**Kick-off: low TV cabinet**

We want a low, free-standing TV cabinet for living rooms. Buyers have a large television, one or two players, and things they would rather not see. They choose this piece for its fronts: each closed front carries its own low relief of overlapping circles and rectangles. No handle may interrupt it. Everything visible is one pale beige.

**Use**
- Television up to 35 kg, on feet up to 1,400 mm wide and 350 mm deep, standing anywhere on top.
- Two players, each up to 400 x 300 x 140 mm (W x D x H), worked by remote control. The rest of the storage is closed.
- Each shelf carries 15 kg.
- Mains plugs up to 45 mm thick must pass out at the rear. Leads must reach the television and a wall socket.

**Limits**
- At most 1,800 mm long and 500 mm out from the wall; top 500 to 700 mm above the floor.
- At most 55 kg empty. Two people carry it in, assembled.
- At least 120 mm clear underneath for a cleaning robot.
- Floors up to 8 mm out of level.
- Heated rooms, with dry winters and damp summers. Seen from the front, gaps around the closed fronts stay at 3.5 mm or less all year.
- Any front that swings opens to at least 95 degrees. Relief steps are at least 2.5 mm, to read across a room.

**Safety**
- It takes a 200 N sideways shove at the top.
- It must not tip when a 20 kg child hangs on an open front. Fixing to the wall is acceptable.

**Making**
We expect 800 a year, in batches. This is a premium product: cost matters, but after the look of the fronts. We are a furniture joinery with a small steel workshop. There is no money for moulds or press tools, and no time for carving or fitting by hand on each cabinet.

**Design reasoning**

**What the loads ask for**

The television is 350 N, and I put all of it at the worst spot, the front edge midway over a compartment. There any sag closes the gap above a door. Three loaded shelves add 450 N. With the case itself, the base carries about 1,200 N.

The child sets the wall fixing. The rest of the cabinet resists tipping over the front feet with about 70 Nm, less some 15 Nm for two open doors. The child hangs about 0.55 m in front of those feet: 196 × 0.55 = 108 Nm. No cabinet of this weight and depth stands up to that alone.

**Three bays, with the players in the middle**

Remote controls need a clear view, so the players get an open bay, 440 mm wide. A closed bay of 521 mm lies on each side. Sliding doors would have only the open bay to slide into, and a 536 mm door would cover the players. Hinged doors it is, hung at the outer ends.

The case is 1,554 x 400 x 440 mm, in 18 mm MDF. Butt joints would show a raw board end at each corner, so the corners are mitred. Four angle dowels locate each one. The front edges get 5 mm of solid oak.

One shelf stands in each bay, 340 mm deep, on four 5 mm pins. Notches drop over the pins, hide them and stop the shelf sliding out. In the closed bays the pins can move up or down by 32 mm.

**Doors that grow by 8 mm**

Veneered MDF doors would stay flatter and cost less. But a cutter goes through the veneer and leaves bare core on the lower levels. The fronts are what people pay for, so they are edge-glued solid oak, 22 mm thick, with grain through every level.

Oak moves about 1.5% across the grain over a year: 536 × 0.015 = 8 mm. With the grain lying flat, the 400 mm height would move 6 mm and jam in its 2 mm gaps. So the grain stands upright. The door is held only at its hinge edge, and its free edge passes in front of the divider, where it can grow toward the open bay.

Two oak battens across the back restrain cupping. Each is fixed at its middle. Its outer screws, 180 mm away, see 2.7 mm of movement, and their slots allow 3 mm each way.

The relief has levels at 16, 19 and 22 mm, with 45-degree bevels and 5 mm radii in the ground's inside corners, so a router can cut it. The 13 mm hinge cups lie under the middle level, which leaves 6 mm of wood over them.

**Opening without a handle**

A finger grip behind the free edge would need a wide, visible gap. A push catch needs little: 3 mm of travel. I leave 6 mm between door and divider, so about 3 mm remains for warp. The catch then throws the door out by 12 mm, enough to take hold of its edge.

The hinges are unsprung, since a closing spring would work against the catch. A magnet in the catch holds the door shut. Its 25 mm strike disc covers the 8 mm plunger with 8.5 mm to spare either way, more than the door moves there.

**Keeping the top off the doors**

Over a closed bay the bare top would sag 350 × 521³ / (48 × 2,700 × 194,400) = 2 mm, even if its full depth shared the load. That is the whole door gap, before creep. An 18 x 30 mm oak rail is therefore glued and dowelled under the front of the top in each bay. Together with a 100 mm strip of the top it gives about 190,000 mm⁴ in oak terms, and the sag falls to 350 × 521³ / (48 × 11,000 × 190,000) = 0.5 mm.

**A steel base that comes apart**

The base is 20 x 20 x 2 mm steel tube. Legs stand outside the case ends and run 150 mm up them, for looks. On corner legs alone, each long rail would sag 5 × 600 × 1,560³ / (384 × 210,000 × 7,400) = 19 mm, if the case lent no stiffness. A fifth leg under a cross rail halves the span and brings this to about 1 mm.

A base welded in one piece would force the case down between painted legs with 3 mm to spare at each end. Instead, two welded end frames slide in from the ends. Square lugs on the legs enter the rails, and two M6 bolts from below hold each joint.

**Leads and the wall**

The slot in the back is 145 x 90 mm. The centre shelf has one height only, which leaves 52 mm open below it for mains plugs and 20 mm above it for device plugs. Each closed bay has a 60 x 80 mm window at the top of the back.

A slotted steel bracket passes through each window. It travels flush with the case and is drawn out 20 mm in the room. That holds the cabinet off the wall, so leads can run up to the television and down to a socket.

**How it is made**

Saws, a planer, a router and boring jigs make every wooden piece, with no special tooling. The lipped boards are glued up bare, then sanded, sealed and lacquered. Tube is sawn square, drilled in jigs, MIG welded in a fixture and powder coated. Leg caps and foot plates are laser cut. Hinges, catches, strikes, brackets, feet, pins, dowels, inserts and screws are bought. The sides of the foot pads, the heads of the frame bolts and the M6 washers are then sprayed beige over an adhesion primer, with the threads masked.

**Order of assembly**

1. Weld and coat the end frames, the long rails with their lugs, and the centre T. Bolt the T between the long rails.
2. Glue on the lippings. Fit inserts and dowels to the bottom.
3. Stand the sides and dividers on it, slide the back down its grooves, and lower on the top with its rails. Clamp square, sand and lacquer.
4. Bolt the rails under the case, slide in the end frames, bolt them, and screw in the feet.
5. Fit brackets, hinge plates, catches, pins and shelves, then hang the doors.
6. In the room, draw out the brackets, lay the leads, level the cabinet and screw it to the wall.

**Check against the brief**

- **Size:** met. 1,600 x 400 x 600 mm, and 420 mm out from the wall.
- **Mass:** met, at 49.5 kg: boards about 35, doors 6, base 7, the rest fittings and rails.
- **Television:** met. The top is 1,554 x 400 mm and sags 0.5 mm over the rail and slightly more at its front edge, an estimated 1.5 mm after creep. The lacquered gap above the doors is 1.8 mm, and the hinge plates can let them down by another 1 mm.
- **Shelves:** met. The widest sags 5 × 150 × 517³ / (384 × 2,700 × 162,800) = 0.6 mm at first, perhaps 2 mm after years.
- **Players:** met. The bay is 440 mm wide, and at least 424 mm with both doors swollen. Height is 163 mm under the top rail and 193 mm below the shelf, which is 340 mm deep.
- **Plugs and leads:** met, with 52 mm below the centre shelf for mains plugs and 20 mm above it for device plugs. Mains plugs must go through before the cabinet is screwed to the wall, because only 20 mm stays free behind the case.
- **Clearance:** met. 140 mm under the rails, 135 mm under the bolt heads.
- **Floor:** met, with 10 mm of adjustment.
- **Door gaps:** met above and below, at 2 mm, which lacquer closes to about 1.8. Not shown at the hinge edge: 3 mm there grows to about 3.4 mm in a dry winter, as the 28.5 mm of oak outside the cup screws shrinks by 0.4 mm. Even with lacquer, that leaves under 0.3 mm for error in hanging. How much tighter the hinges can be set, with the door still swinging free, has to be worked out.
- **Opening and relief:** met, at 105 degrees and 3 mm steps. There are no handles.
- **Colour:** missed at the fittings behind the doors and at any foot that is run out. Wood and steel are finished in the same beige. The feet come with black pads, 9 mm high, and the bolts and washers under the rails come zinc-plated, so pads, bolt heads and washers are sprayed to match. But with a door open, plated hinges, strikes and brackets and a grey catch show, and a foot that is run out shows up to 10 mm of plated stud. Before release the buyer must say whether these may stay as they are. The model doesn't have the fittings in beige.
- **Shove:** met in feet and legs; the bolted joints are to be tested. If one foot takes it all, run out by 10 mm, its stud sees 200 × 19 / 26.6 = 143 MPa, and its leg 200 × 150 / 740 = 41 MPa at the rails. Mild steel yields at 235 MPa.
- **Child on a door:** to be tested. The brackets together hold (108 − 55) / 0.56 = 95 N. I estimate 190 MPa in one if it takes everything. The hinges, the wood around their cups and the wall plugs need the same test.
- **Volume:** not shown for 800 a year. Standard tools and jigs are enough, but the hours per cabinet for routing, welding and spraying must be added up.
- **Cost:** not costed; material, bought parts and hours are still to be priced. Solid oak doors are the dear choice.

Some things I accept. The cabinet must be fixed to the wall. The doors' free edges wander by up to 8 mm over the year, and a 6 mm shadow shows behind them from the open bay. Both still have to be put to the buyer. The inserts in the bottom are only 13 mm long, but they only hold the base on and pass the shove into it, about 25 N each; the load presses down.

design.py (build123d, millimetres) builds the pieces and their assembly, and ends with product, the parts list, where each made piece names the folder of its shop programs. Its other words: bodies: what moves as one, the first standing still; joins: how the copies of a body hold; joints: a tree, each at 0 in the pose drawn; holds_by: the pair that keeps a setting, or hand, or load; stops: copies that meet at the end of a range; loops: pins that close a linkage; followers: pushed along until they touch; order: each copy with the way it comes from, and how far; show: about six seconds of the product at work; comes_out: pulls right out; carries: the load of its use; yearly: how many are made in a year; spec: the ratings, loads, sizes and flows of such a product.

FILE: design.py
"""Low TV sideboard: a mitred case with two relief doors, on a bolted steel base."""
from cmath import phase, rect
from math import acos, degrees, radians

from build123d import *


LENGTH, DEPTH, HEIGHT = 1600, 400, 600      # with the feet screwed home
TUBE, LEG_PLAY = 20, 3                      # the gap takes up a welded leg's lean
CASE_W, CASE_H, BOARD = LENGTH - 2 * (TUBE + LEG_PLAY), 440, 18
INNER_W, INNER_H = CASE_W - 2 * BOARD, CASE_H - 2 * BOARD
FRONT, BASE_H, MID = -DEPTH / 2, HEIGHT - CASE_H, HEIGHT - CASE_H / 2
BAY = 440                                   # the open bay
CLOSED_BAY = (INNER_W - BAY) / 2 - BOARD
DIVIDER_X, CLOSED_BAY_X = (BAY + BOARD) / 2, (INNER_W - CLOSED_BAY) / 2
EASE = 1                                    # on lippings, rails, battens and doors; other edges are broken by sanding
LIP = 5                                     # solid oak on every front edge
BACK_T, BACK_Y = 6, 182
GROOVE_W, GROOVE_DEEP, BACK_PLAY = BACK_T + 0.5, 8, 0.5
BACK_W, BACK_H = (size + 2 * (GROOVE_DEEP - BACK_PLAY) for size in (INNER_W, INNER_H))
SLOT_W, SLOT_R, SLOT_TOP = 145, 25, 29      # cable slot; its top from the case's middle
SLOT_H = 90                                 # a mains plug passes under the shelf
WINDOW_W, WINDOW_H = 60, 80                 # in each closed bay, for the wall bracket and for leads
TOP_RAIL_H, RAIL_PLAY = 30, 0.2
BAY_RAIL_Y = FRONT + 45                     # behind the heel of an open door

# Dowels
DOWEL_D, DOWEL_L, GLUE_PLAY = 8, 30, 0.05
DOWEL_IN_FACE, DOWEL_ROOM = 12, 1
FACE_HOLE, EDGE_HOLE = DOWEL_IN_FACE + DOWEL_ROOM, DOWEL_L - DOWEL_IN_FACE + DOWEL_ROOM
DIVIDER_DOWELS_Y, RAIL_DOWELS_X = (-128, 0, 128), (-160, 0, 160)
MITRE_DOWEL_D, MITRE_LEG = 6, 22                                    # angle dowels, a leg in the middle of each board
MITRE_DOWELS_Y = -176, -64, 48, 160
MITRE_HOLE = BOARD / 2 + MITRE_LEG + DOWEL_ROOM                     # from the mitre's tip

# Doors. Their oak moves by up to 8 across the grain
DOOR_T, SIDE_GAP, END_GAP = 22, 3, 2
DOOR_W, DOOR_H = (INNER_W - BAY) / 2 - SIDE_GAP, INNER_H - 2 * END_GAP
DOOR_GAP = 6                                # behind a shut door: the catch's stroke, and as much again for warp
DIVIDER_Y = FRONT + DOOR_T + DOOR_GAP
TOP_RAIL_Y = DIVIDER_Y + BOARD / 2
BATTEN_L, BATTEN_W, BATTEN_T, BATTEN_Z = 420, 30, 22, 144           # two keep a door flat
BATTEN_PITCH, BATTEN_SLIP, BATTEN_WEB = 180, 6, 12                  # the outer screws slide in slots
BATTEN_SLOT_W, RECESS_W, BATTEN_WASHER_T = 3.4, 8, 0.5

# Relief: x from the door's left edge, y from its middle. Discs: x, y, radius. Blocks: left, bottom, right, top
STEP, BEVEL, RUN_OUT = 3, 45, 25            # every step is bevelled
RELIEF_R = 5                                # inside corners keep a radius
CROSS_X, CROSS_Y = 284, 4                   # where the left door's two blocks meet
LEFT_DISCS = (0, 0, 200), (DOOR_W, 0, 160)
LEFT_BLOCKS = (112, -161, CROSS_X, CROSS_Y), (CROSS_X, CROSS_Y, 503, DOOR_H)
RIGHT_DISCS = (0, 0, 165), (436, 185, 200)
RIGHT_BLOCKS = (50, -121, 460, 154), (393, -DOOR_H, 2 * DOOR_W, -51)

# Hinges: standard 35 mm cup with screws at 48 / 6; 32 mm system plate, 37 behind the door. From the case's inner front corner
CUP_D, CUP_DEEP, CUP_EDGE, CUP_PITCH, CUP_OFFSET = 35, 13, 5, 48, 6
CUP_X = SIDE_GAP + CUP_EDGE + CUP_D / 2
SYSTEM, PLATE_Y, HINGE_Z, LEAF = 32, DOOR_T + 37, 144, 2
OUTER_LINK = (36.5, 22), (17.5, 14), 5                                  # pin in the arm, pin in the cup, bow
INNER_LINK = (26.5, 32.5), (13.5, 20.5), 6.5
LINK_W, LINK_PIN, ARM_W, HINGE_PLAY, SWING = 10, 2, 13, 0.2, 105
SADDLE_H, SETTING_Y, SETTING_L, CLAMP_Y, M4 = 12, -5, 10, 17, 4         # on the mounting plate
ON_PLATE = Pos(0, PLATE_Y) * Rot(0, 90, 0)
CUP_SCREWS = [Pos(CUP_X + CUP_OFFSET, DOOR_T + LEAF, s * CUP_PITCH / 2) * Rot(-90, 0, 0) for s in (-1, 1)]
SCREW_D, SCREW_L, PILOT_D, PILOT_DEEP = 3.5, 16, 2.5, 14.5
SETTING = 4                                                             # travel in the slots of hinges and catches

# Push catches. They let go after 2 of their stroke, which ends with the strike on the housing's nose
PUSH, THROW = 3, 12
CATCH_Z, CATCH_SCREW_Y, CATCH_OFF = 96, 30, 14
STRIKE_D, STRIKE_T = 25, 1.5                                            # covers the plunger as the door swells and shrinks
STRIKE_Y = STRIKE_T - DOOR_GAP                                          # from the divider's edge, which it never reaches
STRIKE_SCREW_D, STRIKE_SCREW_L, FINE_PILOT_D, FINE_PILOT_DEEP = 3, 12, 2, 13

# Anti-tip brackets, under the top and flush with its rear edge as delivered; screws and plugs are chosen to suit the wall
BRACKET_L, BRACKET_W, BRACKET_H, BRACKET_SCREWS_Y = 85, 20, 30, (145, 165)
STAND_OFF = 20                              # they slide out by this, so that leads pass between case and wall

# Shelves, on 5 mm pins of the 32 mm system
SHELF_D, SHELF_GAP = 340, 2
SHELF_Y = BACK_Y - SHELF_GAP - SHELF_D / 2
CENTRE_SHELF_W, SIDE_SHELF_W = BAY - 2 * SHELF_GAP, CLOSED_BAY - 2 * SHELF_GAP
PIN_D, PIN_L, PIN_IN, PIN_SPAN = 5, 20, 8, 8 * SYSTEM
NOTCH_W, NOTCH_L, NOTCH_DEEP = 6, 13, (BOARD + PIN_D) / 2
PINS_Y = SHELF_Y - PIN_SPAN / 2, SHELF_Y + PIN_SPAN / 2

# Steel base
LEG_X, LEG_Y, LEG_TOP = (LENGTH - TUBE) / 2, 165, 310
WALL, TUBE_R, CAP_T, FOOT_PLATE_T = 2, 2.5, 2, 8
FOOT_D, FOOT_H = 16, 9
M8, M8_PITCH, STUD_L = 8, 1.25, 20                                      # gives 10 of levelling
LEG_Z, RAIL_Z = FOOT_H + FOOT_PLATE_T, BASE_H - TUBE / 2
LEG_L, CENTRE_LEG_L = LEG_TOP - CAP_T - LEG_Z, BASE_H - TUBE - LEG_Z
LONG_RAIL_L, CROSS_RAIL_L = 2 * LEG_X - TUBE, 2 * LEG_Y - TUBE          # every rail butts at both ends
M6, M6_CLEAR, WASHER_T, LUG_BOLTS = 6, 6.6, 1.6, (15, 35)               # bolts: from the lug's root
LUG, LUG_L, WELD_BEVEL, VENT_D = 15, 50, 3, 3
CASE_BOLTS_X, ACCESS_D = (-690, -300, 300, 690), 14                     # heads inside the rails
CASE_BOLT_CLEAR, BOLT_L = 8, 16                                         # the wide holes take up the welded frames' error
INSERT_D, INSERT_L, INSERT_HOLE_D, INSERT_HOLE_DEEP = 10, 13, 8, 14

# Hole patterns, each in the plane of its own piece
BOTH = (-1, 1)
DIVIDER_DOWELS = [(s * DIVIDER_X, y) for s in BOTH for y in DIVIDER_DOWELS_Y]
RAIL_DOWELS = [(middle + x, y) for middle, y in ((0, TOP_RAIL_Y), (CLOSED_BAY_X, BAY_RAIL_Y), (-CLOSED_BAY_X, BAY_RAIL_Y)) for x in RAIL_DOWELS_X]
BRACKET_PILOTS = [(s * CLOSED_BAY_X, y) for s in BOTH for y in BRACKET_SCREWS_Y]
INSERTS = [(x, s * LEG_Y) for s in BOTH for x in CASE_BOLTS_X]
BATTEN_SCREWS_X = -BATTEN_PITCH, 0, BATTEN_PITCH
# Openings in the back: middle, width, height. The windows run out over its upper edge
OPENINGS = [((0, SLOT_TOP - SLOT_H / 2), SLOT_W, SLOT_H), *[((s * CLOSED_BAY_X, (INNER_H - WINDOW_H) / 2 + SLOT_R), WINDOW_W, WINDOW_H + 2 * SLOT_R) for s in BOTH]]
MIDDLE_PINS = [(0, y) for y in PINS_Y]
SPARE_PINS = [(s * SYSTEM, y) for y in PINS_Y for s in BOTH]
PLATE_SCREWS = (-SYSTEM / 2, 0), (SYSTEM / 2, 0), (0, SYSTEM)       # the third takes the prying of a door at its stop
CATCH_SCREWS = [(s * SYSTEM / 2, CATCH_SCREW_Y) for s in BOTH]
PLATE_PILOTS = [(s * HINGE_Z + x, FRONT + PLATE_Y + y) for s in BOTH for x, y in PLATE_SCREWS]
CATCH_PILOTS = [(s * CATCH_Z + x, DIVIDER_Y + y) for s in BOTH for x, y in CATCH_SCREWS]        # for either hand
ON_FLOOR = (Align.CENTER, Align.CENTER, Align.MIN)


def bore(plane, points, d, deep):
    """Flat-bottomed holes into the face that lies in the plane."""
    with BuildSketch(plane) as holes:
        with Locations(*points):
            Circle(d / 2)
    return extrude(holes.sketch, amount=-deep, mode=Mode.PRIVATE)


# Boards lie flat, with the face that is bored uppermost
FACE = Plane.XY.offset(BOARD)
UNDERSIDE = Plane.XY.rotated((180, 0, 0))


def eased(thick, high):
    """Corners of a strip's section, with both front edges eased."""
    return [(thick, 0), (thick, high), (EASE, high), (0, high - EASE), (0, EASE), (EASE, 0)]


def strip(length, thick=LIP, high=BOARD):
    """Solid oak along x, with its front at y = 0."""
    with BuildPart() as oak:
        with BuildSketch(Plane.YZ):
            Polygon(*eased(thick, high), align=None)
        extrude(amount=length / 2, both=True)
    return oak.part


def mitred_board(length):
    with BuildPart() as board:
        with BuildSketch(Plane.XZ.offset(-FRONT - LIP)):
            Trapezoid(length, BOARD, 45, align=(Align.CENTER, Align.MIN))
        extrude(amount=LIP - DEPTH)
        with Locations((0, BACK_Y + GROOVE_W / 2, BOARD - GROOVE_DEEP)):
            Box(length, GROOVE_W, GROOVE_DEEP, align=ON_FLOOR, mode=Mode.SUBTRACT)
        with Locations(*[(s * (length - MITRE_HOLE) / 2, y, BOARD / 2) for s in BOTH for y in MITRE_DOWELS_Y]):
            Cylinder(MITRE_DOWEL_D / 2, MITRE_HOLE, rotation=(0, 90, 0), mode=Mode.SUBTRACT)
    return board.part


def mitred_lipping(length):
    with BuildPart() as lipping:
        add(strip(length))
        with BuildSketch(Plane.XZ):
            Trapezoid(length, BOARD, 45, align=(Align.CENTER, Align.MIN))
        extrude(amount=-LIP, mode=Mode.INTERSECT)
    return lipping.part


def make_top():
    with BuildPart() as top:
        add(mitred_board(CASE_W))
        add(bore(FACE, DIVIDER_DOWELS + RAIL_DOWELS, DOWEL_D, FACE_HOLE), mode=Mode.SUBTRACT)
        add(bore(FACE, BRACKET_PILOTS, PILOT_D, PILOT_DEEP), mode=Mode.SUBTRACT)
    return top.part


def make_bottom():
    with BuildPart() as bottom:
        add(mitred_board(CASE_W))
        add(bore(FACE, DIVIDER_DOWELS, DOWEL_D, FACE_HOLE), mode=Mode.SUBTRACT)
        add(bore(UNDERSIDE, INSERTS, INSERT_HOLE_D, INSERT_HOLE_DEEP), mode=Mode.SUBTRACT)
    return bottom.part


def make_side():
    with BuildPart() as side:
        add(mitred_board(CASE_H))
        add(bore(FACE, MIDDLE_PINS + SPARE_PINS, PIN_D, PIN_IN), mode=Mode.SUBTRACT)
        add(bore(FACE, PLATE_PILOTS, PILOT_D, PILOT_DEEP), mode=Mode.SUBTRACT)
    return side.part


def make_divider():
    with BuildPart() as divider:
        with Locations((0, (DIVIDER_Y + LIP + BACK_Y) / 2)):
            Box(INNER_H, BACK_Y - DIVIDER_Y - LIP, BOARD, align=ON_FLOOR)
        add(bore(FACE, MIDDLE_PINS, PIN_D, BOARD), mode=Mode.SUBTRACT)
        add(bore(FACE, SPARE_PINS, PIN_D, PIN_IN), mode=Mode.SUBTRACT)
        add(bore(FACE, CATCH_PILOTS, PILOT_D, PILOT_DEEP), mode=Mode.SUBTRACT)
        with Locations(*[(s * (INNER_H - EDGE_HOLE) / 2, y, BOARD / 2) for s in BOTH for y in DIVIDER_DOWELS_Y]):
            Cylinder(DOWEL_D / 2, EDGE_HOLE, rotation=(0, 90, 0), mode=Mode.SUBTRACT)
    return divider.part


def make_back():
    with BuildPart() as back:
        with BuildSketch():
            Rectangle(BACK_W, BACK_H)
            for middle, width, height in OPENINGS:
                with Locations(middle):
                    RectangleRounded(width, height, SLOT_R, mode=Mode.SUBTRACT)
        extrude(amount=BACK_T)
    return back.part


def stiffener(bay):
    """Glued under the top, from wall to wall of a bay."""
    with BuildPart() as rail:
        with Locations((0, -BOARD / 2, -TOP_RAIL_H)):
            add(strip(bay - RAIL_PLAY, BOARD, TOP_RAIL_H))
        add(bore(Plane.XY, [(x, 0) for x in RAIL_DOWELS_X], DOWEL_D, EDGE_HOLE), mode=Mode.SUBTRACT)
    return rail.part


def make_top_rail():
    return stiffener(BAY)


def make_bay_rail():
    return stiffener(CLOSED_BAY)


def shelf(width):
    """Underside up. Four notches drop over the pins, hide them and keep the shelf from sliding out."""
    with BuildPart() as board:
        with Locations((0, LIP / 2)):
            Box(width, SHELF_D - LIP, BOARD, align=ON_FLOOR)
        with BuildSketch(FACE):
            with GridLocations(width, PIN_SPAN, 2, 2):
                SlotOverall(2 * NOTCH_L, NOTCH_W)
        extrude(amount=-NOTCH_DEEP, mode=Mode.SUBTRACT)
    return board.part


def make_centre_shelf():
    return shelf(CENTRE_SHELF_W)


def make_side_shelf():
    return shelf(SIDE_SHELF_W)


def make_long_lipping():
    return mitred_lipping(CASE_W)


def make_side_lipping():
    return mitred_lipping(CASE_H)


def make_divider_lipping():
    return strip(INNER_H)


def make_centre_shelf_lipping():
    return strip(CENTRE_SHELF_W)


def make_side_shelf_lipping():
    return strip(SIDE_SHELF_W)


def disc(x, y, radius):
    with BuildSketch() as figure:
        with Locations((x, y)):
            Circle(radius)
    return figure.sketch


def block(left, bottom, right, top):
    with BuildSketch() as figure:
        with Locations((left, bottom)):
            Rectangle(right - left, top - bottom, align=Align.MIN)
    return figure.sketch


def field():
    return block(-RUN_OUT, -DOOR_H / 2 - RUN_OUT, DOOR_W + RUN_OUT, DOOR_H / 2 + RUN_OUT)


def rounded(patches):
    return [Face(patch.outer_wire().offset_2d(-RELIEF_R).offset_2d(RELIEF_R)) for patch in patches]


def floor_of(hollow, margin=0):
    return hollow.outer_wire().offset_2d(-STEP - margin, kind=Kind.INTERSECTION)


def inside_ease():
    return block(EASE, EASE - DOOR_H / 2, DOOR_W - EASE, DOOR_H / 2 - EASE)


def brinks(hollows):
    """Where the ground runs out over the door's edge, which is eased there too, to just short of the steps."""
    inside = inside_ease()
    with BuildSketch() as outside:
        add([Face(floor_of(hollow, EASE / 2)) for hollow in hollows])
        add(inside, mode=Mode.SUBTRACT)
    return rounded(outside.faces())


def relief(figures, raised, sunk):
    """Outlines on the middle level, that of the figures. Where two overlap, they rise a step or sink to the ground."""
    whole = field()
    with BuildSketch() as ground:
        add(whole)
        add(figures, mode=Mode.SUBTRACT)
        add(sunk)
    return [overlap.face() for overlap in raised], rounded(ground.faces())


def left_relief():
    large, small = (disc(*d) for d in LEFT_DISCS)
    lower, upper = (block(*b) for b in LEFT_BLOCKS)
    return relief([large, small, lower, upper], [large & lower], small & upper)


def right_relief():
    half, sweep = (disc(*d) for d in RIGHT_DISCS)
    panel, corner = (block(*b) for b in RIGHT_BLOCKS)
    return relief([half, sweep, panel, corner], [panel & half, panel & corner], panel & sweep)


def door_holes(hand):
    """Cups, their screws, and the finer screws of strike and battens; hand is 1 for the left door and -1 for the right."""
    cup_x = DOOR_W / 2 - hand * (DOOR_W / 2 - CUP_EDGE - CUP_D / 2)
    cups = [(cup_x, s * HINGE_Z) for s in BOTH]
    pilots = [(x + hand * CUP_OFFSET, y + s * CUP_PITCH / 2) for x, y in cups for s in BOTH]
    battens = [(DOOR_W / 2 + x, s * BATTEN_Z) for s in BOTH for x in BATTEN_SCREWS_X]
    return cups, pilots, [*battens, (DOOR_W / 2 + hand * (DOOR_W / 2 - BOARD - CATCH_OFF), CATCH_Z)]


def door(peaks, hollows, hand):
    """Oak with upright grain, held along one edge only, so that it is free to swell."""
    sinkings = (hollows, DOOR_T - STEP, STEP), (brinks(hollows), DOOR_T - 2 * STEP, 2 * EASE)
    with BuildPart() as leaf:
        Box(DOOR_W, DOOR_H, DOOR_T - STEP, align=(Align.MIN, Align.CENTER, Align.MIN))
        chamfer(leaf.edges().filter_by(Axis.Z, reverse=True), EASE)
        with BuildSketch(Plane.XY.offset(DOOR_T - STEP)):
            add(peaks)
        extrude(amount=STEP, taper=BEVEL)
        for patches, level, deep in sinkings:
            with BuildSketch(Plane.XY.offset(level).reverse()):
                add([patch.mirror(Plane.XZ) for patch in patches])
            extrude(amount=deep, taper=BEVEL, mode=Mode.SUBTRACT)
        for points, d, deep in zip(door_holes(hand), (CUP_D, PILOT_D, FINE_PILOT_D), (CUP_DEEP, PILOT_DEEP, FINE_PILOT_DEEP)):
            with Locations(*points):
                Cylinder(d / 2, deep, align=ON_FLOOR, mode=Mode.SUBTRACT)
    return leaf.part


def make_left_door():
    return door(*left_relief(), 1)


def make_right_door():
    return door(*right_relief(), -1)


def make_batten():
    """Lies on z = 0, fixed at its middle; the outer screws slide in its slots with the door."""
    with BuildPart() as batten:
        with Locations(Pos(0, -BATTEN_W / 2, BATTEN_T) * Rot(-90, 0, 0)):
            add(strip(BATTEN_L, BATTEN_T, BATTEN_W))
        for width, deep in ((RECESS_W, BATTEN_T - BATTEN_WEB), (BATTEN_SLOT_W, BATTEN_T)):
            with BuildSketch(Plane.XY.offset(BATTEN_T)):
                Circle(width / 2)
                with GridLocations(2 * BATTEN_PITCH, 0, 2, 1):
                    SlotCenterToCenter(BATTEN_SLIP, width)
            extrude(amount=-deep, mode=Mode.SUBTRACT)
    return batten.part


def tube(length):
    """Square steel tube along x, about its middle."""
    with BuildPart() as stock:
        with BuildSketch(Plane.YZ):
            RectangleRounded(TUBE, TUBE, TUBE_R)
            RectangleRounded(TUBE - 2 * WALL, TUBE - 2 * WALL, TUBE_R - WALL, mode=Mode.SUBTRACT)
        extrude(amount=length / 2, both=True)
    return stock.part


def lug_holes(length):
    return [(s * (length / 2 - x), 0) for s in BOTH for x in LUG_BOLTS]


def make_leg():
    return tube(LEG_L)


def make_centre_leg():
    return tube(CENTRE_LEG_L)


def make_end_rail():
    with BuildPart() as rail:
        add(tube(CROSS_RAIL_L))
        add(bore(Plane.XY, [(0, 0)], VENT_D, TUBE / 2), mode=Mode.SUBTRACT)
    return rail.part


def make_centre_rail():
    with BuildPart() as rail:
        add(tube(CROSS_RAIL_L))
        add(bore(Plane.XY, lug_holes(CROSS_RAIL_L), M6_CLEAR, TUBE / 2), mode=Mode.SUBTRACT)
    return rail.part


def make_long_rail():
    case_bolts = [(x, 0) for x in CASE_BOLTS_X]
    with BuildPart() as rail:
        add(tube(LONG_RAIL_L))
        add(bore(Plane.XY, lug_holes(LONG_RAIL_L), M6_CLEAR, TUBE / 2), mode=Mode.SUBTRACT)
        add(bore(Plane.XY, case_bolts, ACCESS_D, TUBE / 2), mode=Mode.SUBTRACT)
        add(bore(Plane.XY.offset(TUBE / 2), case_bolts, CASE_BOLT_CLEAR, TUBE / 2), mode=Mode.SUBTRACT)
    return rail.part


def make_lug():
    """The weld fills the bevel at its root and is dressed flush, so that the rail slides home."""
    with BuildPart() as lug:
        Box(LUG_L, LUG, LUG, align=(Align.MIN, Align.CENTER, Align.MIN))
        chamfer(lug.edges().group_by(Axis.X)[0], WELD_BEVEL)
        with Locations(*[(x, 0, LUG) for x in LUG_BOLTS]):
            Hole(M6 / 2)
    return lug.part


def make_leg_cap():
    with BuildPart() as cap:
        with BuildSketch():
            RectangleRounded(TUBE, TUBE, TUBE_R)
        extrude(amount=CAP_T)
    return cap.part


def make_foot_plate():
    with BuildPart() as plate:
        with BuildSketch():
            RectangleRounded(TUBE, TUBE, TUBE_R)
            Circle(M8 / 2, mode=Mode.SUBTRACT)
        extrude(amount=FOOT_PLATE_T)
    return plate.part


# Bought parts. The dowels' flutes and ribs, the pins' ribs and the inserts' drive sockets are left off
def make_foot():
    with BuildPart() as foot:
        Cylinder(FOOT_D / 2, FOOT_H, align=ON_FLOOR)
        fillet(foot.edges().sort_by(Axis.Z)[0], 3)
        Cylinder(M8 / 2, FOOT_H + STUD_L, align=ON_FLOOR)
    return foot.part


def make_dowel():
    with BuildPart() as dowel:
        Cylinder((DOWEL_D - GLUE_PLAY) / 2, DOWEL_L, align=ON_FLOOR)
        chamfer(dowel.edges().filter_by(GeomType.CIRCLE), 0.5)
    return dowel.part


def make_mitre_dowel():
    """Its legs run along x and z from the elbow."""
    mitre = Plane((0, 0, 0), z_dir=(-1, 0, 1))
    with BuildPart() as dowel:
        Cylinder((MITRE_DOWEL_D - GLUE_PLAY) / 2, 2 * MITRE_LEG)
        chamfer(dowel.edges().filter_by(GeomType.CIRCLE), 0.5)
        split(bisect_by=mitre)
        mirror(about=mitre)
    return dowel.part

def make_shelf_pin():
    """The ribbed shank grips its hole; the collar is trapped between wall and shelf."""
    with BuildPart() as pin:
        Cylinder(PIN_D / 2, PIN_L, align=ON_FLOOR)
        Cylinder(PIN_D / 2 + 0.04, PIN_IN, align=ON_FLOOR)
        with Locations((0, 0, PIN_IN)):
            Cylinder(PIN_D / 2 + 1.5, SHELF_GAP / 2, align=ON_FLOOR)
    return pin.part

def make_bolt():
    with BuildPart() as bolt:
        Cylinder(5, M6, align=ON_FLOOR)
        chamfer(bolt.edges().sort_by(Axis.Z)[-1], 0.5)
        with BuildSketch(Plane.XY.offset(M6)):
            RegularPolygon(2.5, 6, major_radius=False)
        extrude(amount=-3.3, mode=Mode.SUBTRACT)
        Cylinder(M6 / 2, BOLT_L, align=(Align.CENTER, Align.CENTER, Align.MAX))
    return bolt.part


def make_round_head(d, length, head_d, head_h, key=0):
    """A button head with a hexagon socket, or without a key a pan head with a cross recess."""
    with BuildPart() as screw:
        Cylinder(head_d / 2, head_h, align=ON_FLOOR)
        fillet(screw.edges().sort_by(Axis.Z)[-1], head_h * (0.85 if key else 0.55))
        with BuildSketch(Plane.XY.offset(head_h)):
            if key:
                RegularPolygon(key / 2, 6, major_radius=False)
            else:
                with PolarLocations(0, 2, angular_range=180):
                    Rectangle(d, d / 5)
        extrude(amount=-0.6 * head_h, mode=Mode.SUBTRACT)
        Cylinder(d / 2, length, align=(Align.CENTER, Align.CENTER, Align.MAX))
        chamfer(screw.edges().sort_by(Axis.Z)[0], d / 10)
    return screw.part


def make_setting_screw():
    with BuildPart() as screw:
        Cylinder(M4 / 2, SETTING_L, align=(Align.CENTER, Align.CENTER, Align.MAX))
        chamfer(screw.edges().sort_by(Axis.Z)[0], 0.45)
        with BuildSketch():
            RegularPolygon(1, 6, major_radius=False)
        extrude(amount=-2.5, mode=Mode.SUBTRACT)
    return screw.part


def make_ring(outside, inside, length):
    with BuildPart() as ring:
        Cylinder(outside / 2, length, align=ON_FLOOR)
        Hole(inside / 2)
    return ring.part


def make_wood_screw(d, length):
    with BuildPart() as screw:
        with BuildSketch(Plane.XZ):
            Polygon((0, 0), (0, -length), (0.15, -length), (d / 2, 1.2 * d - length), (d / 2, -d / 2), (d, 0), align=None)
        revolve(axis=Axis.Z)
        with PolarLocations(0, 2, angular_range=180):
            Box(d, d / 5, d * 0.8, mode=Mode.SUBTRACT)
    return screw.part


def screw_slots(points, angle, length=SETTING):
    """Countersunk slots through a flange, by which a fitting is set."""
    with BuildPart() as slots:
        for width, deep, taper in ((2 * SCREW_D, SCREW_D / 2, 45), (SCREW_D + 0.4, LEAF, 0)):
            with BuildSketch(Plane.XY.offset(LEAF).reverse()):
                with Locations(*[(x, -y) for x, y in points]):
                    SlotCenterToCenter(length, width, rotation=angle)
            extrude(amount=deep, taper=taper)
    return slots.part


# Cup, arm and two links make a four-bar hinge: x toward the bay, y toward the back
def make_hinge_cup():
    door_back = Plane.XZ.offset(-DOOR_T).shift_origin((CUP_X, DOOR_T, 0))
    with BuildPart() as cup:
        with BuildSketch(door_back):
            Circle((CUP_D - 0.5) / 2)
        extrude(amount=CUP_DEEP - 0.2)
        with BuildSketch(door_back):
            with Locations((CUP_OFFSET, 0)):
                RectangleRounded(18, CUP_PITCH + 14, 5)
        extrude(amount=-LEAF)
        with BuildSketch(door_back):                # room for the links and for the arm's nose
            Rectangle(31, LINK_W + HINGE_PLAY)
            Rectangle(14.5, ARM_W + 1, align=(Align.MIN, Align.CENTER))
        extrude(amount=CUP_DEEP - 1, both=True, mode=Mode.SUBTRACT)
        with Locations(OUTER_LINK[1], INNER_LINK[1]):
            Cylinder(LINK_PIN / 2, ARM_W)
        with Locations(*CUP_SCREWS):
            CounterSinkHole(SCREW_D / 2 + 0.2, SCREW_D, LEAF, 90)
    return cup.part


def hinge_link(in_arm, in_cup, bow):
    with BuildPart() as link:
        with BuildSketch():
            with BuildLine():
                SagittaArc(in_arm, in_cup, bow)
            trace(line_width=LEAF)
            with Locations(in_arm, in_cup):
                Circle(2.2)
                Circle(LINK_PIN / 2 + 0.03, mode=Mode.SUBTRACT)
        extrude(amount=LINK_W / 2, both=True)
    return link.part


def make_hinge_arm():
    """Cranked for an inset door. Its slotted tail slides under the clamp screw, which sets the depth; a screw in the crank sets the side gap."""
    nose, chin, rim = OUTER_LINK[0], INNER_LINK[0], 3
    back, tail = SADDLE_H + LEAF - rim, PLATE_Y + 25
    with BuildPart() as arm:
        with BuildSketch():
            Polygon(nose, (nose[0], 36), (back, 62), (back, tail), (6, tail), (6, 50), chin, align=None)
            offset(amount=rim)
        extrude(amount=ARM_W / 2, both=True)
        with BuildSketch():                         # forked for the links, hollow for the plate's saddle
            Rectangle(50, chin[1] + 2 * rim, align=Align.MIN)
            Rectangle(SADDLE_H, tail + rim, align=Align.MIN)
        extrude(amount=(LINK_W + HINGE_PLAY) / 2, both=True, mode=Mode.SUBTRACT)
        with Locations(nose, chin):
            Cylinder(LINK_PIN / 2, ARM_W)
        with BuildSketch(Plane(ON_PLATE)):
            with Locations((0, SETTING_Y)):
                Circle(M4 / 2)
            SlotCenterPoint((0, CLAMP_Y + 10), (0, CLAMP_Y - SETTING / 2), M4 + 0.4)
        extrude(amount=nose[0], mode=Mode.SUBTRACT)
    return arm.part


def make_mounting_plate():
    """The hinge's arm slides onto the saddle from the front."""
    with BuildPart() as plate:
        with BuildSketch():
            RectangleRounded(SYSTEM + 14, 22, 5)
            RectangleRounded(16, SYSTEM + 8, 5, align=(Align.CENTER, Align.MIN))
        extrude(amount=LEAF)
        with Locations((0, 7)):
            Box(LINK_W, 36, SADDLE_H, align=ON_FLOOR)
        with Locations((0, CLAMP_Y, SADDLE_H)):
            Hole(M4 / 2)
        add(screw_slots(PLATE_SCREWS, 0), mode=Mode.SUBTRACT)
    return plate.part


def knuckle(opening):
    """How far a door has turned on its outer links when it stands open by this angle."""
    arm_1, cup_1, arm_2, cup_2 = (complex(*pin) for pin in OUTER_LINK[:2] + INNER_LINK[:2])
    outer, inner = cup_1 - arm_1, cup_2 - arm_2
    across = arm_2 - arm_1 - (cup_2 - cup_1) * rect(1, -radians(opening))
    spread = acos((abs(outer) ** 2 + abs(across) ** 2 - abs(inner) ** 2) / (2 * abs(outer * across)))
    return round(opening + degrees(phase(across / outer) + spread), 2)


def make_catch_housing():
    """From the divider's front edge, on its face. Its spring, latch and magnet are the unit's own, and undrawn."""
    with BuildPart() as housing:
        with BuildSketch():
            with Locations((0, CATCH_SCREW_Y)):
                RectangleRounded(SYSTEM + 12, 20, 4)
        extrude(amount=LEAF)
        with Locations((0, STRIKE_Y + PUSH)):
            Box(15, 48, CATCH_OFF + 7, align=(Align.CENTER, Align.MIN, Align.MIN))
        add(screw_slots(CATCH_SCREWS, 90), mode=Mode.SUBTRACT)
        with Locations(Pos(0, CATCH_SCREW_Y + PUSH, CATCH_OFF) * Rot(90, 0, 0)):
            Cylinder(4.1, CATCH_SCREW_Y - STRIKE_Y, align=ON_FLOOR, mode=Mode.SUBTRACT)
            Cylinder(5.1, PUSH + 3 + THROW, align=ON_FLOOR, mode=Mode.SUBTRACT)
    return housing.part


def make_catch_plunger():
    with BuildPart() as plunger:
        with Locations(Pos(0, CATCH_SCREW_Y, CATCH_OFF) * Rot(90, 0, 0)):
            Cylinder(4, CATCH_SCREW_Y - STRIKE_Y, align=ON_FLOOR)
            Cylinder(5, 3, align=ON_FLOOR)
    return plunger.part


def make_wall_bracket():
    """Lies on the top's inner face. Drawn out, its slot ends on the front screw; the wall screw is driven from inside the bay."""
    front, rear = BRACKET_SCREWS_Y[0] - STAND_OFF, BRACKET_SCREWS_Y[1]
    with BuildPart() as bracket:
        with BuildSketch(Plane.YZ):
            with Locations((DEPTH / 2, 0)):
                Rectangle(BRACKET_L, LEAF, align=(Align.MAX, Align.MIN))
                Rectangle(LEAF, BRACKET_H, align=(Align.MAX, Align.MIN))
        extrude(amount=BRACKET_W / 2, both=True)
        fillet(bracket.edges().filter_by(Axis.X).group_by(Axis.Y)[-2].sort_by(Axis.Z)[0], LEAF)
        fillet(bracket.edges().filter_by(Axis.X).group_by(Axis.Y)[-1].sort_by(Axis.Z)[0], 2 * LEAF)
        add(screw_slots([(0, (front + rear) / 2)], 90, rear - front), mode=Mode.SUBTRACT)
        with Locations(Pos(0, DEPTH / 2, BRACKET_H - BRACKET_W / 2) * Rot(-90, 0, 0)):
            Hole(2.75, LEAF)
    return bracket.part


def make_strike_plate():
    with BuildPart() as plate:
        Cylinder(STRIKE_D / 2, STRIKE_T, align=(Align.CENTER, Align.CENTER, Align.MAX))
        CounterSinkHole(STRIKE_SCREW_D / 2 + 0.2, STRIKE_SCREW_D, STRIKE_T, 90)
    return plate.part


# Places. The right side, divider and fittings are the left ones, turned over about the case's middle
HANDS = [Pos(0, 0, MID), Pos(0, 0, MID) * Rot(0, 180, 0)]
BOTTOM, TOP = (hand * Pos(0, 0, -CASE_H / 2) for hand in HANDS)
SIDES = [hand * Pos(-CASE_W / 2, 0, 0) * Rot(0, 90, 0) for hand in HANDS]
DIVIDERS = [hand * Pos(-BAY / 2, 0, 0) * Rot(0, -90, 0) for hand in HANDS]
ELBOWS = [hand * Pos((BOARD - CASE_W) / 2, 0, s * (CASE_H - BOARD) / 2) * Rot(0, 45 + 45 * s, 0) for hand in HANDS for s in BOTH]
HINGES = [hand * Pos(-INNER_W / 2, FRONT, s * HINGE_Z) for hand in HANDS for s in BOTH]
BATTENS = [Pos(s * (BAY + DOOR_W) / 2, FRONT + DOOR_T, MID + t * BATTEN_Z) * Rot(-90, 0, 0) for s in BOTH for t in BOTH]
BATTEN_WASHERS = [at * Pos(x, 0, BATTEN_WEB) for at in BATTENS for x in BATTEN_SCREWS_X]
CATCHES = [Pos(0, 0, CATCH_Z) * hand * Pos(-BAY / 2 - BOARD, DIVIDER_Y, 0) * Rot(0, -90, 0) for hand in HANDS]
STRIKES = [at * Pos(0, STRIKE_Y, CATCH_OFF) * Rot(-90, 0, 0) for at in CATCHES]
BRACKETS = [TOP * Pos(-s * CLOSED_BAY_X, 0, BOARD) for s in BOTH]
SHELVES = [(-CLOSED_BAY_X, SIDE_SHELF_W), (CLOSED_BAY_X, SIDE_SHELF_W), (0, CENTRE_SHELF_W)]
*SIDE_SHELVES, CENTRE_SHELF = (Pos(x, SHELF_Y, MID + BOARD / 2) * Rot(0, 180, 0) for x, _ in SHELVES)
CORNERS = [(s * LEG_X, t * LEG_Y) for s in BOTH for t in BOTH]
FEET = CORNERS + [(0, 0)]
LUG_Z = BASE_H - TUBE + WALL
LUGS = [Pos(s * (LEG_X - TUBE / 2), t * LEG_Y, LUG_Z) * Rot(0, 0, 90 + 90 * s) for s in BOTH for t in BOTH]
LUGS += [Pos(0, s * CROSS_RAIL_L / 2, LUG_Z) * Rot(0, 0, -90 * s) for s in BOTH]
WASHERS = [at * Pos(x, 0, -WALL) * Rot(180, 0, 0) for at in LUGS for x in LUG_BOLTS]
CASE_WASHERS = [Pos(x, y, BASE_H - WALL) * Rot(180, 0, 0) for x, y in INSERTS]

if __name__ == "__main__":
    side, divider, side_shelf, bay_rail, batten = make_side(), make_divider(), make_side_shelf(), make_bay_rail(), make_batten()
    long_lipping, side_lipping = make_long_lipping(), make_side_lipping()
    divider_lipping, side_shelf_lipping = make_divider_lipping(), make_side_shelf_lipping()
    leg, end_rail, long_rail, lug = make_leg(), make_end_rail(), make_long_rail(), make_lug()
    cap, foot_plate, foot = make_leg_cap(), make_foot_plate(), make_foot()
    dowel, mitre_dowel, shelf_pin, bracket = make_dowel(), make_mitre_dowel(), make_shelf_pin(), make_wall_bracket()
    bolt, frame_bolt = make_bolt(), make_round_head(M6, BOLT_L, 10.5, 3.3, key=4)
    washer, insert = make_ring(12, 6.4, WASHER_T), make_ring(INSERT_D, M6, INSERT_L)
    screw, strike_screw = make_wood_screw(SCREW_D, SCREW_L), make_wood_screw(STRIKE_SCREW_D, STRIKE_SCREW_L)
    batten_screw, batten_washer = make_round_head(2.9, 25, 5.5, 2.4), make_ring(7, 3.2, BATTEN_WASHER_T)
    cup, arm, mounting_plate = make_hinge_cup(), make_hinge_arm(), make_mounting_plate()
    outer_link, inner_link = hinge_link(*OUTER_LINK), hinge_link(*INNER_LINK)
    clamp_screw, setting_screw = make_round_head(M4, 8, 8, 3.1), make_setting_screw()
    housing, plunger, strike = make_catch_housing(), make_catch_plunger(), make_strike_plate()
    assembly = Compound(children=[
        BOTTOM * make_bottom(),  # Bottom-1
        TOP * make_top(),  # Top-1
        *[at * side for at in SIDES],  # Side
        *[at * divider for at in DIVIDERS],  # Divider
        *[at * Pos(0, FRONT) * long_lipping for at in (BOTTOM, TOP)],  # Long lipping
        *[at * Pos(0, FRONT) * side_lipping for at in SIDES],  # Side lipping
        *[at * Pos(0, DIVIDER_Y) * divider_lipping for at in DIVIDERS],  # Divider lipping
        Pos(0, BACK_Y + BACK_T, MID) * Rot(90, 0, 0) * make_back(),  # Back-1
        Pos(0, TOP_RAIL_Y, HEIGHT - BOARD) * make_top_rail(),  # Top rail-1
        *[Pos(s * CLOSED_BAY_X, BAY_RAIL_Y, HEIGHT - BOARD) * bay_rail for s in BOTH],  # Bay rail
        *[at * Pos(x, y, BOARD - DOWEL_IN_FACE) * dowel for at in (BOTTOM, TOP) for x, y in DIVIDER_DOWELS],  # Dowel
        *[TOP * Pos(x, y, BOARD - DOWEL_IN_FACE) * dowel for x, y in RAIL_DOWELS],  # Dowel
        *[at * Pos(0, y) * mitre_dowel for at in ELBOWS for y in MITRE_DOWELS_Y],  # Mitre dowel
        *[at * bracket for at in BRACKETS],  # Wall bracket
        *[at * Pos(0, y, LEAF) * screw for at in BRACKETS for y in BRACKET_SCREWS_Y],  # Bracket screw
        *[at * side_shelf for at in SIDE_SHELVES],  # Side shelf
        CENTRE_SHELF * make_centre_shelf(),  # Centre shelf-1
        *[at * Pos(0, -SHELF_D / 2) * side_shelf_lipping for at in SIDE_SHELVES],  # Side shelf lipping
        CENTRE_SHELF * Pos(0, -SHELF_D / 2) * make_centre_shelf_lipping(),  # Centre shelf lipping-1
        *[Pos(x + s * (w / 2 + SHELF_GAP + PIN_IN), y, MID) * Rot(0, -90 * s, 0) * shelf_pin for x, w in SHELVES for s in BOTH for y in PINS_Y],  # Shelf pin
        Pos(-BAY / 2 - DOOR_W, FRONT + DOOR_T, MID) * Rot(90, 0, 0) * make_left_door(),  # Left door-1
        Pos(BAY / 2, FRONT + DOOR_T, MID) * Rot(90, 0, 0) * make_right_door(),  # Right door-1
        *[at * batten for at in BATTENS],  # Batten
        *[at * batten_washer for at in BATTEN_WASHERS],  # Batten washer
        *[at * Pos(0, 0, BATTEN_WASHER_T) * batten_screw for at in BATTEN_WASHERS],  # Batten screw
        *[at * cup for at in HINGES],  # Hinge cup
        *[at * arm for at in HINGES],  # Hinge arm
        *[at * outer_link for at in HINGES],  # Outer link
        *[at * inner_link for at in HINGES],  # Inner link
        *[at * hole * screw for at in HINGES for hole in CUP_SCREWS],  # Cup screw
        *[at * ON_PLATE * Pos(0, CLAMP_Y, SADDLE_H + LEAF) * clamp_screw for at in HINGES],  # Clamp screw
        *[at * ON_PLATE * Pos(0, SETTING_Y, SADDLE_H + SETTING_L) * setting_screw for at in HINGES],  # Setting screw
        *[at * ON_PLATE * mounting_plate for at in HINGES],  # Mounting plate
        *[at * ON_PLATE * Pos(x, y, LEAF) * screw for at in HINGES for x, y in PLATE_SCREWS],  # Plate screw
        *[at * housing for at in CATCHES],  # Catch housing
        *[at * plunger for at in CATCHES],  # Catch plunger
        *[at * Pos(x, y, LEAF) * screw for at in CATCHES for x, y in CATCH_SCREWS],  # Catch screw
        *[at * strike for at in STRIKES],  # Strike plate
        *[at * strike_screw for at in STRIKES],  # Strike screw
        *[Pos(x, y, LEG_Z + LEG_L / 2) * Rot(0, 90, 0) * leg for x, y in CORNERS],  # Leg
        Pos(0, 0, LEG_Z + CENTRE_LEG_L / 2) * Rot(0, 90, 0) * make_centre_leg(),  # Centre leg-1
        *[Pos(s * LEG_X, 0, RAIL_Z) * Rot(0, 0, 90) * end_rail for s in BOTH],  # End rail
        *[Pos(0, s * LEG_Y, RAIL_Z) * long_rail for s in BOTH],  # Long rail
        Pos(0, 0, RAIL_Z) * Rot(0, 0, 90) * make_centre_rail(),  # Centre rail-1
        *[at * lug for at in LUGS],  # Lug
        *[Pos(x, y, LEG_TOP - CAP_T) * cap for x, y in CORNERS],  # Leg cap
        *[Pos(x, y, FOOT_H) * foot_plate for x, y in FEET],  # Foot plate
        *[Pos(x, y, 0) * foot for x, y in FEET],  # Foot
        *[at * washer for at in WASHERS + CASE_WASHERS],  # Washer
        *[at * Pos(0, 0, WASHER_T) * frame_bolt for at in WASHERS],  # Frame bolt
        *[Pos(x, y, BASE_H) * insert for x, y in INSERTS],  # Insert
        *[at * Pos(0, 0, WASHER_T) * bolt for at in CASE_WASHERS],  # Case bolt
    ])


def copies(name, first, last):
    return [f"{name}-{n}" for n in range(first, last + 1)]


def put(names, way, travel):
    return {"put": [names] if isinstance(names, str) else names, "from": way, "travel": travel}


def end_frame(n, s):
    """Two legs, a rail, caps, foot plates and lugs, MIG welded; the caps are ground flush."""
    a, b = 2 * n - 1, 2 * n
    return {"group": f"end frame {n}", "steps": [
        {"put": [f"End rail-{n}"]}, put(f"Leg-{a}", FORE, 30), put(f"Leg-{b}", AFT, 30), put(copies("Leg cap", a, b), UP, 20),
        put(copies("Foot plate", a, b), DOWN, 20), put(copies("Lug", a, b), [-s, 0, 0], 30)]}


def lipped(board, lipping, *steps):
    return {"group": board, "steps": [{"put": [board]}, put(lipping, FORE, 20), *steps]}


def hung_door(n, name, s):
    a, b = 2 * n - 1, 2 * n
    return {"group": name.lower(), "steps": [
        {"put": [f"{name}-1"]}, put(copies("Batten", a, b), AFT, 10),
        put(copies("Batten washer", 3 * a - 2, 3 * b), AFT, 15), put(copies("Batten screw", 3 * a - 2, 3 * b), AFT, 40),
        *[put([f"{part}-{k}" for part in HINGE_PARTS], AFT, 30) for k in (a, b)], put(copies("Setting screw", a, b), [-s, 0, 0], 15),
        put(copies("Cup screw", 2 * a - 1, 2 * b), AFT, 20), put(f"Strike plate-{n}", AFT, 10), put(f"Strike screw-{n}", AFT, 15)]}


def hinge_pin(pin, s):
    return {"at": [s * (INNER_W / 2 - pin[0]), FRONT + pin[1], MID], "axis": [0, 0, s]}


UP, DOWN, LEFT, RIGHT, FORE, AFT = [0, 0, 1], [0, 0, -1], [-1, 0, 0], [1, 0, 0], [0, -1, 0], [0, 1, 0]
BEIGE, STEEL = "#e0d0b8 paint", "mild steel S235"
HINGE = "concealed slide-on four-link cup hinge 35 mm, inset, unsprung, 105 degrees"
CATCH = "magnetic push-to-open catch, trips at 2 mm, 12 mm throw, 15 N magnet"
HINGE_PARTS = "Hinge cup", "Hinge arm", "Outer link", "Inner link"
DOORS = [(1, "Left door", -1), (2, "Right door", 1)]
PUSHED, OPEN, WIDE_OPEN = (knuckle(angle) for angle in (-degrees(PUSH / (CLOSED_BAY - CATCH_OFF / 2)), 100, SWING))
SHELF_COPIES = ["Side shelf-1", "Side shelf-2", "Centre shelf-1"]
PIN_WALLS = ["Side-1", "Divider-1", "Divider-2", "Side-2", "Divider-1", "Divider-2"]
RAILS = ["Top rail-1", "Bay rail-1", "Bay rail-2"]
DOWELLED = [(board, part) for board, parts in (("Bottom-1", ("Divider-1", "Divider-2")), ("Top-1", ("Divider-2", "Divider-1", *RAILS))) for part in parts]
MITRES = [("Side-1", "Bottom-1"), ("Side-1", "Top-1"), ("Side-2", "Top-1"), ("Side-2", "Bottom-1")]
LIPPED = [(board, board.replace("-", " lipping-")) for board in (*copies("Side", 1, 2), *copies("Divider", 1, 2), *SHELF_COPIES)]

product = {
    "name": "TV sideboard with relief doors",
    "yearly": 800,
    "pieces": {
        # Lippings and case are glued up bare, then sanded flush, sealed and lacquered
        **{name: {"folder": name.lower().replace(" ", "_"), "material": material, "finish": BEIGE} for material, names in (
            ("MDF", ("Top", "Bottom", "Side", "Divider", "Back", "Side shelf", "Centre shelf")),
            ("oak", ("Left door", "Right door", "Batten", "Top rail", "Bay rail")),
            ("oak", ("Long lipping", "Side lipping", "Divider lipping", "Side shelf lipping", "Centre shelf lipping")),
            (STEEL, ("Leg", "Centre leg", "End rail", "Long rail", "Centre rail", "Lug", "Leg cap", "Foot plate"))) for name in names},
        "Dowel": {"bought": "fluted beech dowel 8 x 30", "material": "beech", "finish": "beech"},
        "Mitre dowel": {"bought": "ribbed angle dowel for mitres, 6 x 25 x 25", "material": "ABS", "finish": "white plastic"},
        "Shelf pin": {"bought": "shelf pin with collar and ribbed shank, for a 5 mm hole", "material": "steel", "finish": "nickel"},
        **{name: {"bought": HINGE, "material": "steel", "finish": "nickel"} for name in ("Outer link", "Inner link")},
        "Hinge cup": {"bought": HINGE, "material": "steel", "finish": "nickel", "grams": 30},

        "Hinge arm": {"bought": HINGE, "material": "steel", "finish": "nickel", "grams": 45, "threads": [
            {"male": False, "d": M4, "pitch": 0.7, "from": [SADDLE_H, PLATE_Y + SETTING_Y, 0], "to": [SADDLE_H + SETTING_L, PLATE_Y + SETTING_Y, 0]}]},

        "Mounting plate": {"bought": "three-hole cruciform mounting plate for a slide-on hinge, holes 32", "material": "steel", "finish": "nickel", "grams": 20, "threads": [
            {"male": False, "d": M4, "pitch": 0.7, "from": [0, CLAMP_Y, 0], "to": [0, CLAMP_Y, SADDLE_H]}]},
        "Clamp screw": {"bought": "ISO7045 M4x8", "finish": "nickel"},
        "Setting screw": {"bought": "ISO4026 M4x10", "finish": "nickel"},
        "Wall bracket": {"bought": "slotted anti-tip angle bracket 85 x 30 x 20 x 2", "material": "steel", "finish": "zinc steel"},
        "Catch housing": {"bought": CATCH, "material": "acetal (POM)", "finish": "grey plastic", "grams": 14},
        "Catch plunger": {"bought": CATCH, "material": "acetal (POM)", "finish": "grey plastic", "grams": 4},
        "Strike plate": {"bought": "steel strike disc 25 x 1.5 for a magnetic catch", "material": "steel", "finish": "nickel"},
        **{name: {"bought": "WOOD 3.5x16"} for name in ("Cup screw", "Plate screw", "Catch screw", "Bracket screw")},
        "Batten screw": {"bought": "TAPPING 2.9x25"},
        "Batten washer": {"bought": "ISO7089 M3"},
        "Strike screw": {"bought": "WOOD 3x12"},
        # Of frame bolts and feet, only the heads and the sides of the pads are sprayed; the threads stay plated
        "Frame bolt": {"bought": "ISO7380 M6x16", "material": "steel", "finish": BEIGE},
        "Case bolt": {"bought": "ISO4762 M6x16", "finish": "zinc steel"},
        "Washer": {"bought": "ISO7089 M6", "material": "steel", "finish": BEIGE},
        "Insert": {"bought": "screw-in insert for wood M6 x 13", "material": "zinc", "finish": "zinc steel", "threads": [
            {"male": True, "d": INSERT_D, "pitch": -2.5, "from": [0, 0, 0], "to": [0, 0, INSERT_L]},
            {"male": False, "d": M6, "pitch": 1, "from": [0, 0, 0], "to": [0, 0, INSERT_L]}]},
        "Foot": {"bought": "levelling foot M8 x 20, plastic pad 16", "material": "steel", "finish": BEIGE, "grams": 12, "threads": [
            {"male": True, "d": M8, "pitch": M8_PITCH, "from": [0, 0, FOOT_H], "to": [0, 0, FOOT_H + STUD_L]}]},
    },
    "bodies": {
        "cabinet": ["Bottom-1"],
        **{name.lower(): [f"{name}-1", *copies("Hinge cup", 2 * n - 1, 2 * n), *copies("Cup screw", 4 * n - 3, 4 * n),
                          *copies("Batten", 2 * n - 1, 2 * n), *copies("Batten washer", 6 * n - 5, 6 * n), *copies("Batten screw", 6 * n - 5, 6 * n),
                          f"Strike plate-{n}", f"Strike screw-{n}"] for n, name, _ in DOORS},
        **{f"{link.lower()}s {n}": copies(link, 2 * n - 1, 2 * n) for link in ("Outer link", "Inner link") for n in (1, 2)},
        **{f"plunger {n}": [f"Catch plunger-{n}"] for n in (1, 2)},
        **{f"foot {n}": [f"Foot-{n}"] for n in range(1, 6)},
    },
    "joins": [
        *[[a, b, "glue"] for a, b in MITRES + DOWELLED + LIPPED],
        ["Bottom-1", "Long lipping-1", "glue"], ["Top-1", "Long lipping-2", "glue"],
        *[["Back-1", board, "glue"] for board in ("Bottom-1", "Top-1", "Side-1", "Side-2")],
        *[[name, board, "glue"] for i, name in enumerate(copies("Dowel", 1, 21)) for board in DOWELLED[i // 3]],
        *[[name, board, "glue"] for i, name in enumerate(copies("Mitre dowel", 1, 16)) for board in MITRES[i // 4]],
        # Shelf pins are pushed in by hand, grip by their ribs and can be moved to other holes
        *[[name, PIN_WALLS[i // 2], "press"] for i, name in enumerate(copies("Shelf pin", 1, 12))],
        *[[SHELF_COPIES[i // 4], name, "rests"] for i, name in enumerate(copies("Shelf pin", 1, 12))],
        # MIG welds, with the arc held on the thicker piece; their beads are undrawn
        *[[f"Leg-{n}", other, "weld"] for n in range(1, 5) for other in (f"End rail-{(n + 1) // 2}", f"Leg cap-{n}", f"Foot plate-{n}", f"Lug-{n}")],
        ["Lug-5", "Long rail-1", "weld"], ["Lug-6", "Long rail-2", "weld"],
        ["Centre leg-1", "Centre rail-1", "weld"], ["Centre leg-1", "Foot plate-5", "weld"],
    ],
    "joints": [
        *[{"name": f"{link} links {n}", "type": "hinge", "on": "cabinet", "moves": f"{link} links {n}", **hinge_pin(pins[0], s)}
          for n, _, s in DOORS for link, pins in (("outer", OUTER_LINK), ("inner", INNER_LINK))],
        # A door's joint is its turn on the outer links. The plunger's magnet holds a shut door by its strike; an open door swings freely
        *[{"name": name.lower(), "type": "hinge", "on": f"outer links {n}", "moves": name.lower(), **hinge_pin(OUTER_LINK[1], s),
           "range": [PUSHED, WIDE_OPEN], "holds_by": [f"Catch plunger-{n}", f"Strike plate-{n}"]} for n, name, s in DOORS],
        *[{"name": f"plunger {n}", "type": "slide", "on": "cabinet", "moves": f"plunger {n}", "at": [s * (BAY / 2 + BOARD + CATCH_OFF), DIVIDER_Y, MID + CATCH_Z],
           "axis": FORE, "range": [-PUSH, THROW]} for n, _, s in DOORS],
        *[{"name": f"foot {n}", "type": "screw", "on": "cabinet", "moves": f"foot {n}", "at": [x, y, FOOT_H], "axis": DOWN, "pitch": M8_PITCH,
           "range": [0, 360 * (STUD_L / M8_PITCH + 1)], "comes_out": True} for n, (x, y) in enumerate(FEET, 1)],
    ],
    "loops": [{"between": [f"inner links {n}", name.lower()], **hinge_pin(INNER_LINK[1], s)} for n, name, s in DOORS],
    "stops": [
        *[{"joint": name.lower(), "at": PUSHED, "between": [f"Strike plate-{n}", f"Catch housing-{n}"]} for n, name, _ in DOORS],
        *[{"joint": name.lower(), "at": WIDE_OPEN, "between": [f"Outer link-{2 * n}", f"Inner link-{2 * n}"]} for n, name, _ in DOORS],
    ],
    "followers": [{"joint": f"plunger {n}", "between": [f"Catch plunger-{n}", f"Strike plate-{n}"], "toward": 1} for n in (1, 2)],
    "order": [
        end_frame(1, -1), end_frame(2, 1),
        {"group": "front rail", "steps": [{"put": ["Long rail-1"]}, put("Lug-5", AFT, 30)]},
        {"group": "rear rail", "steps": [{"put": ["Long rail-2"]}, put("Lug-6", FORE, 30)]},
        {"group": "centre prop", "steps": [{"put": ["Centre rail-1"]}, put("Centre leg-1", DOWN, 30), put("Foot plate-5", DOWN, 20)]},
        {"group": "rails", "steps": [
            {"put": ["@centre prop"]}, put("@front rail", FORE, 60), put("@rear rail", AFT, 60),
            put(copies("Washer", 9, 12), DOWN, 10), put(copies("Frame bolt", 9, 12), DOWN, 25)]},
        *[lipped(board, lipping) for board, lipping in LIPPED],
        lipped("Bottom-1", "Long lipping-1", put(copies("Insert", 1, 8), DOWN, 20), put(copies("Dowel", 1, 6), UP, 20),
               put(copies("Mitre dowel", 1, 4), LEFT, 40), put(copies("Mitre dowel", 13, 16), RIGHT, 40)),
        lipped("Top-1", "Long lipping-2", put(copies("Dowel", 7, 21), DOWN, 20), put(RAILS, DOWN, 30),
               put(copies("Mitre dowel", 5, 8), LEFT, 40), put(copies("Mitre dowel", 9, 12), RIGHT, 40)),
        {"group": "case", "steps": [
            {"put": ["@Bottom-1"]}, *[put(f"@{board}", UP, 40) for board, _ in LIPPED[:4]], put("Back-1", UP, 440), put("@Top-1", UP, 50)]},
        *[hung_door(*door) for door in DOORS],
        # The end frames go on last, from the ends, so that the case never passes between the legs
        {"put": ["@case"]}, put("@rails", DOWN, 30), put(copies("Washer", 13, 20), DOWN, 40), put(copies("Case bolt", 1, 8), DOWN, 40),
        put("@end frame 1", LEFT, 60), put("@end frame 2", RIGHT, 60),
        put(copies("Washer", 1, 8), DOWN, 10), put(copies("Frame bolt", 1, 8), DOWN, 25), put(copies("Foot", 1, 5), DOWN, 30),
        put(copies("Wall bracket", 1, 2), AFT, 90), {"put": copies("Bracket screw", 1, 4), "path": [[0, 0, -60], [0, -DEPTH, 0]]},
        put(copies("Mounting plate", 1, 4), FORE, 100),
        *[{"put": copies("Plate screw", 6 * n - 5, 6 * n), "path": [[-30 * s, 0, 0], [0, -DEPTH, 0]]} for n, _, s in DOORS],
        put(copies("Clamp screw", 1, 2), RIGHT, 25), put(copies("Clamp screw", 3, 4), LEFT, 25),
        *[put([f"Catch housing-{n}", f"Catch plunger-{n}"], FORE, 100) for n in (1, 2)],
        put(copies("Catch screw", 1, 2), LEFT, 25), put(copies("Catch screw", 3, 4), RIGHT, 25),
        *[put(copies("Shelf pin", 2 * i + 1, 2 * i + 2), LEFT if i % 2 else RIGHT, 15) for i in range(6)],
        *[{"put": [f"@{name}"], "path": [[0, 0, 20], [0, -DEPTH, 0]]} for name in SHELF_COPIES],
        put("@left door", FORE, 110), put("@right door", FORE, 110),
    ],
    "show": [
        {"move": {"left door": PUSHED}, "seconds": 0.3}, {"move": {"left door": OPEN}, "seconds": 1.4},
        {"move": {"right door": PUSHED}, "seconds": 0.3}, {"move": {"right door": OPEN}, "seconds": 1.4},
        {"move": {"left door": PUSHED, "right door": PUSHED}, "seconds": 2.2}, {"move": {"left door": 0, "right door": 0}, "seconds": 0.4},
    ],
    "carries": [{"on": ["Top-1"], "newtons": 400}, *[{"on": [name], "newtons": 200} for name in SHELF_COPIES]],
    "spec": {"size": [LENGTH, DEPTH, HEIGHT], "grams": 49500},
}
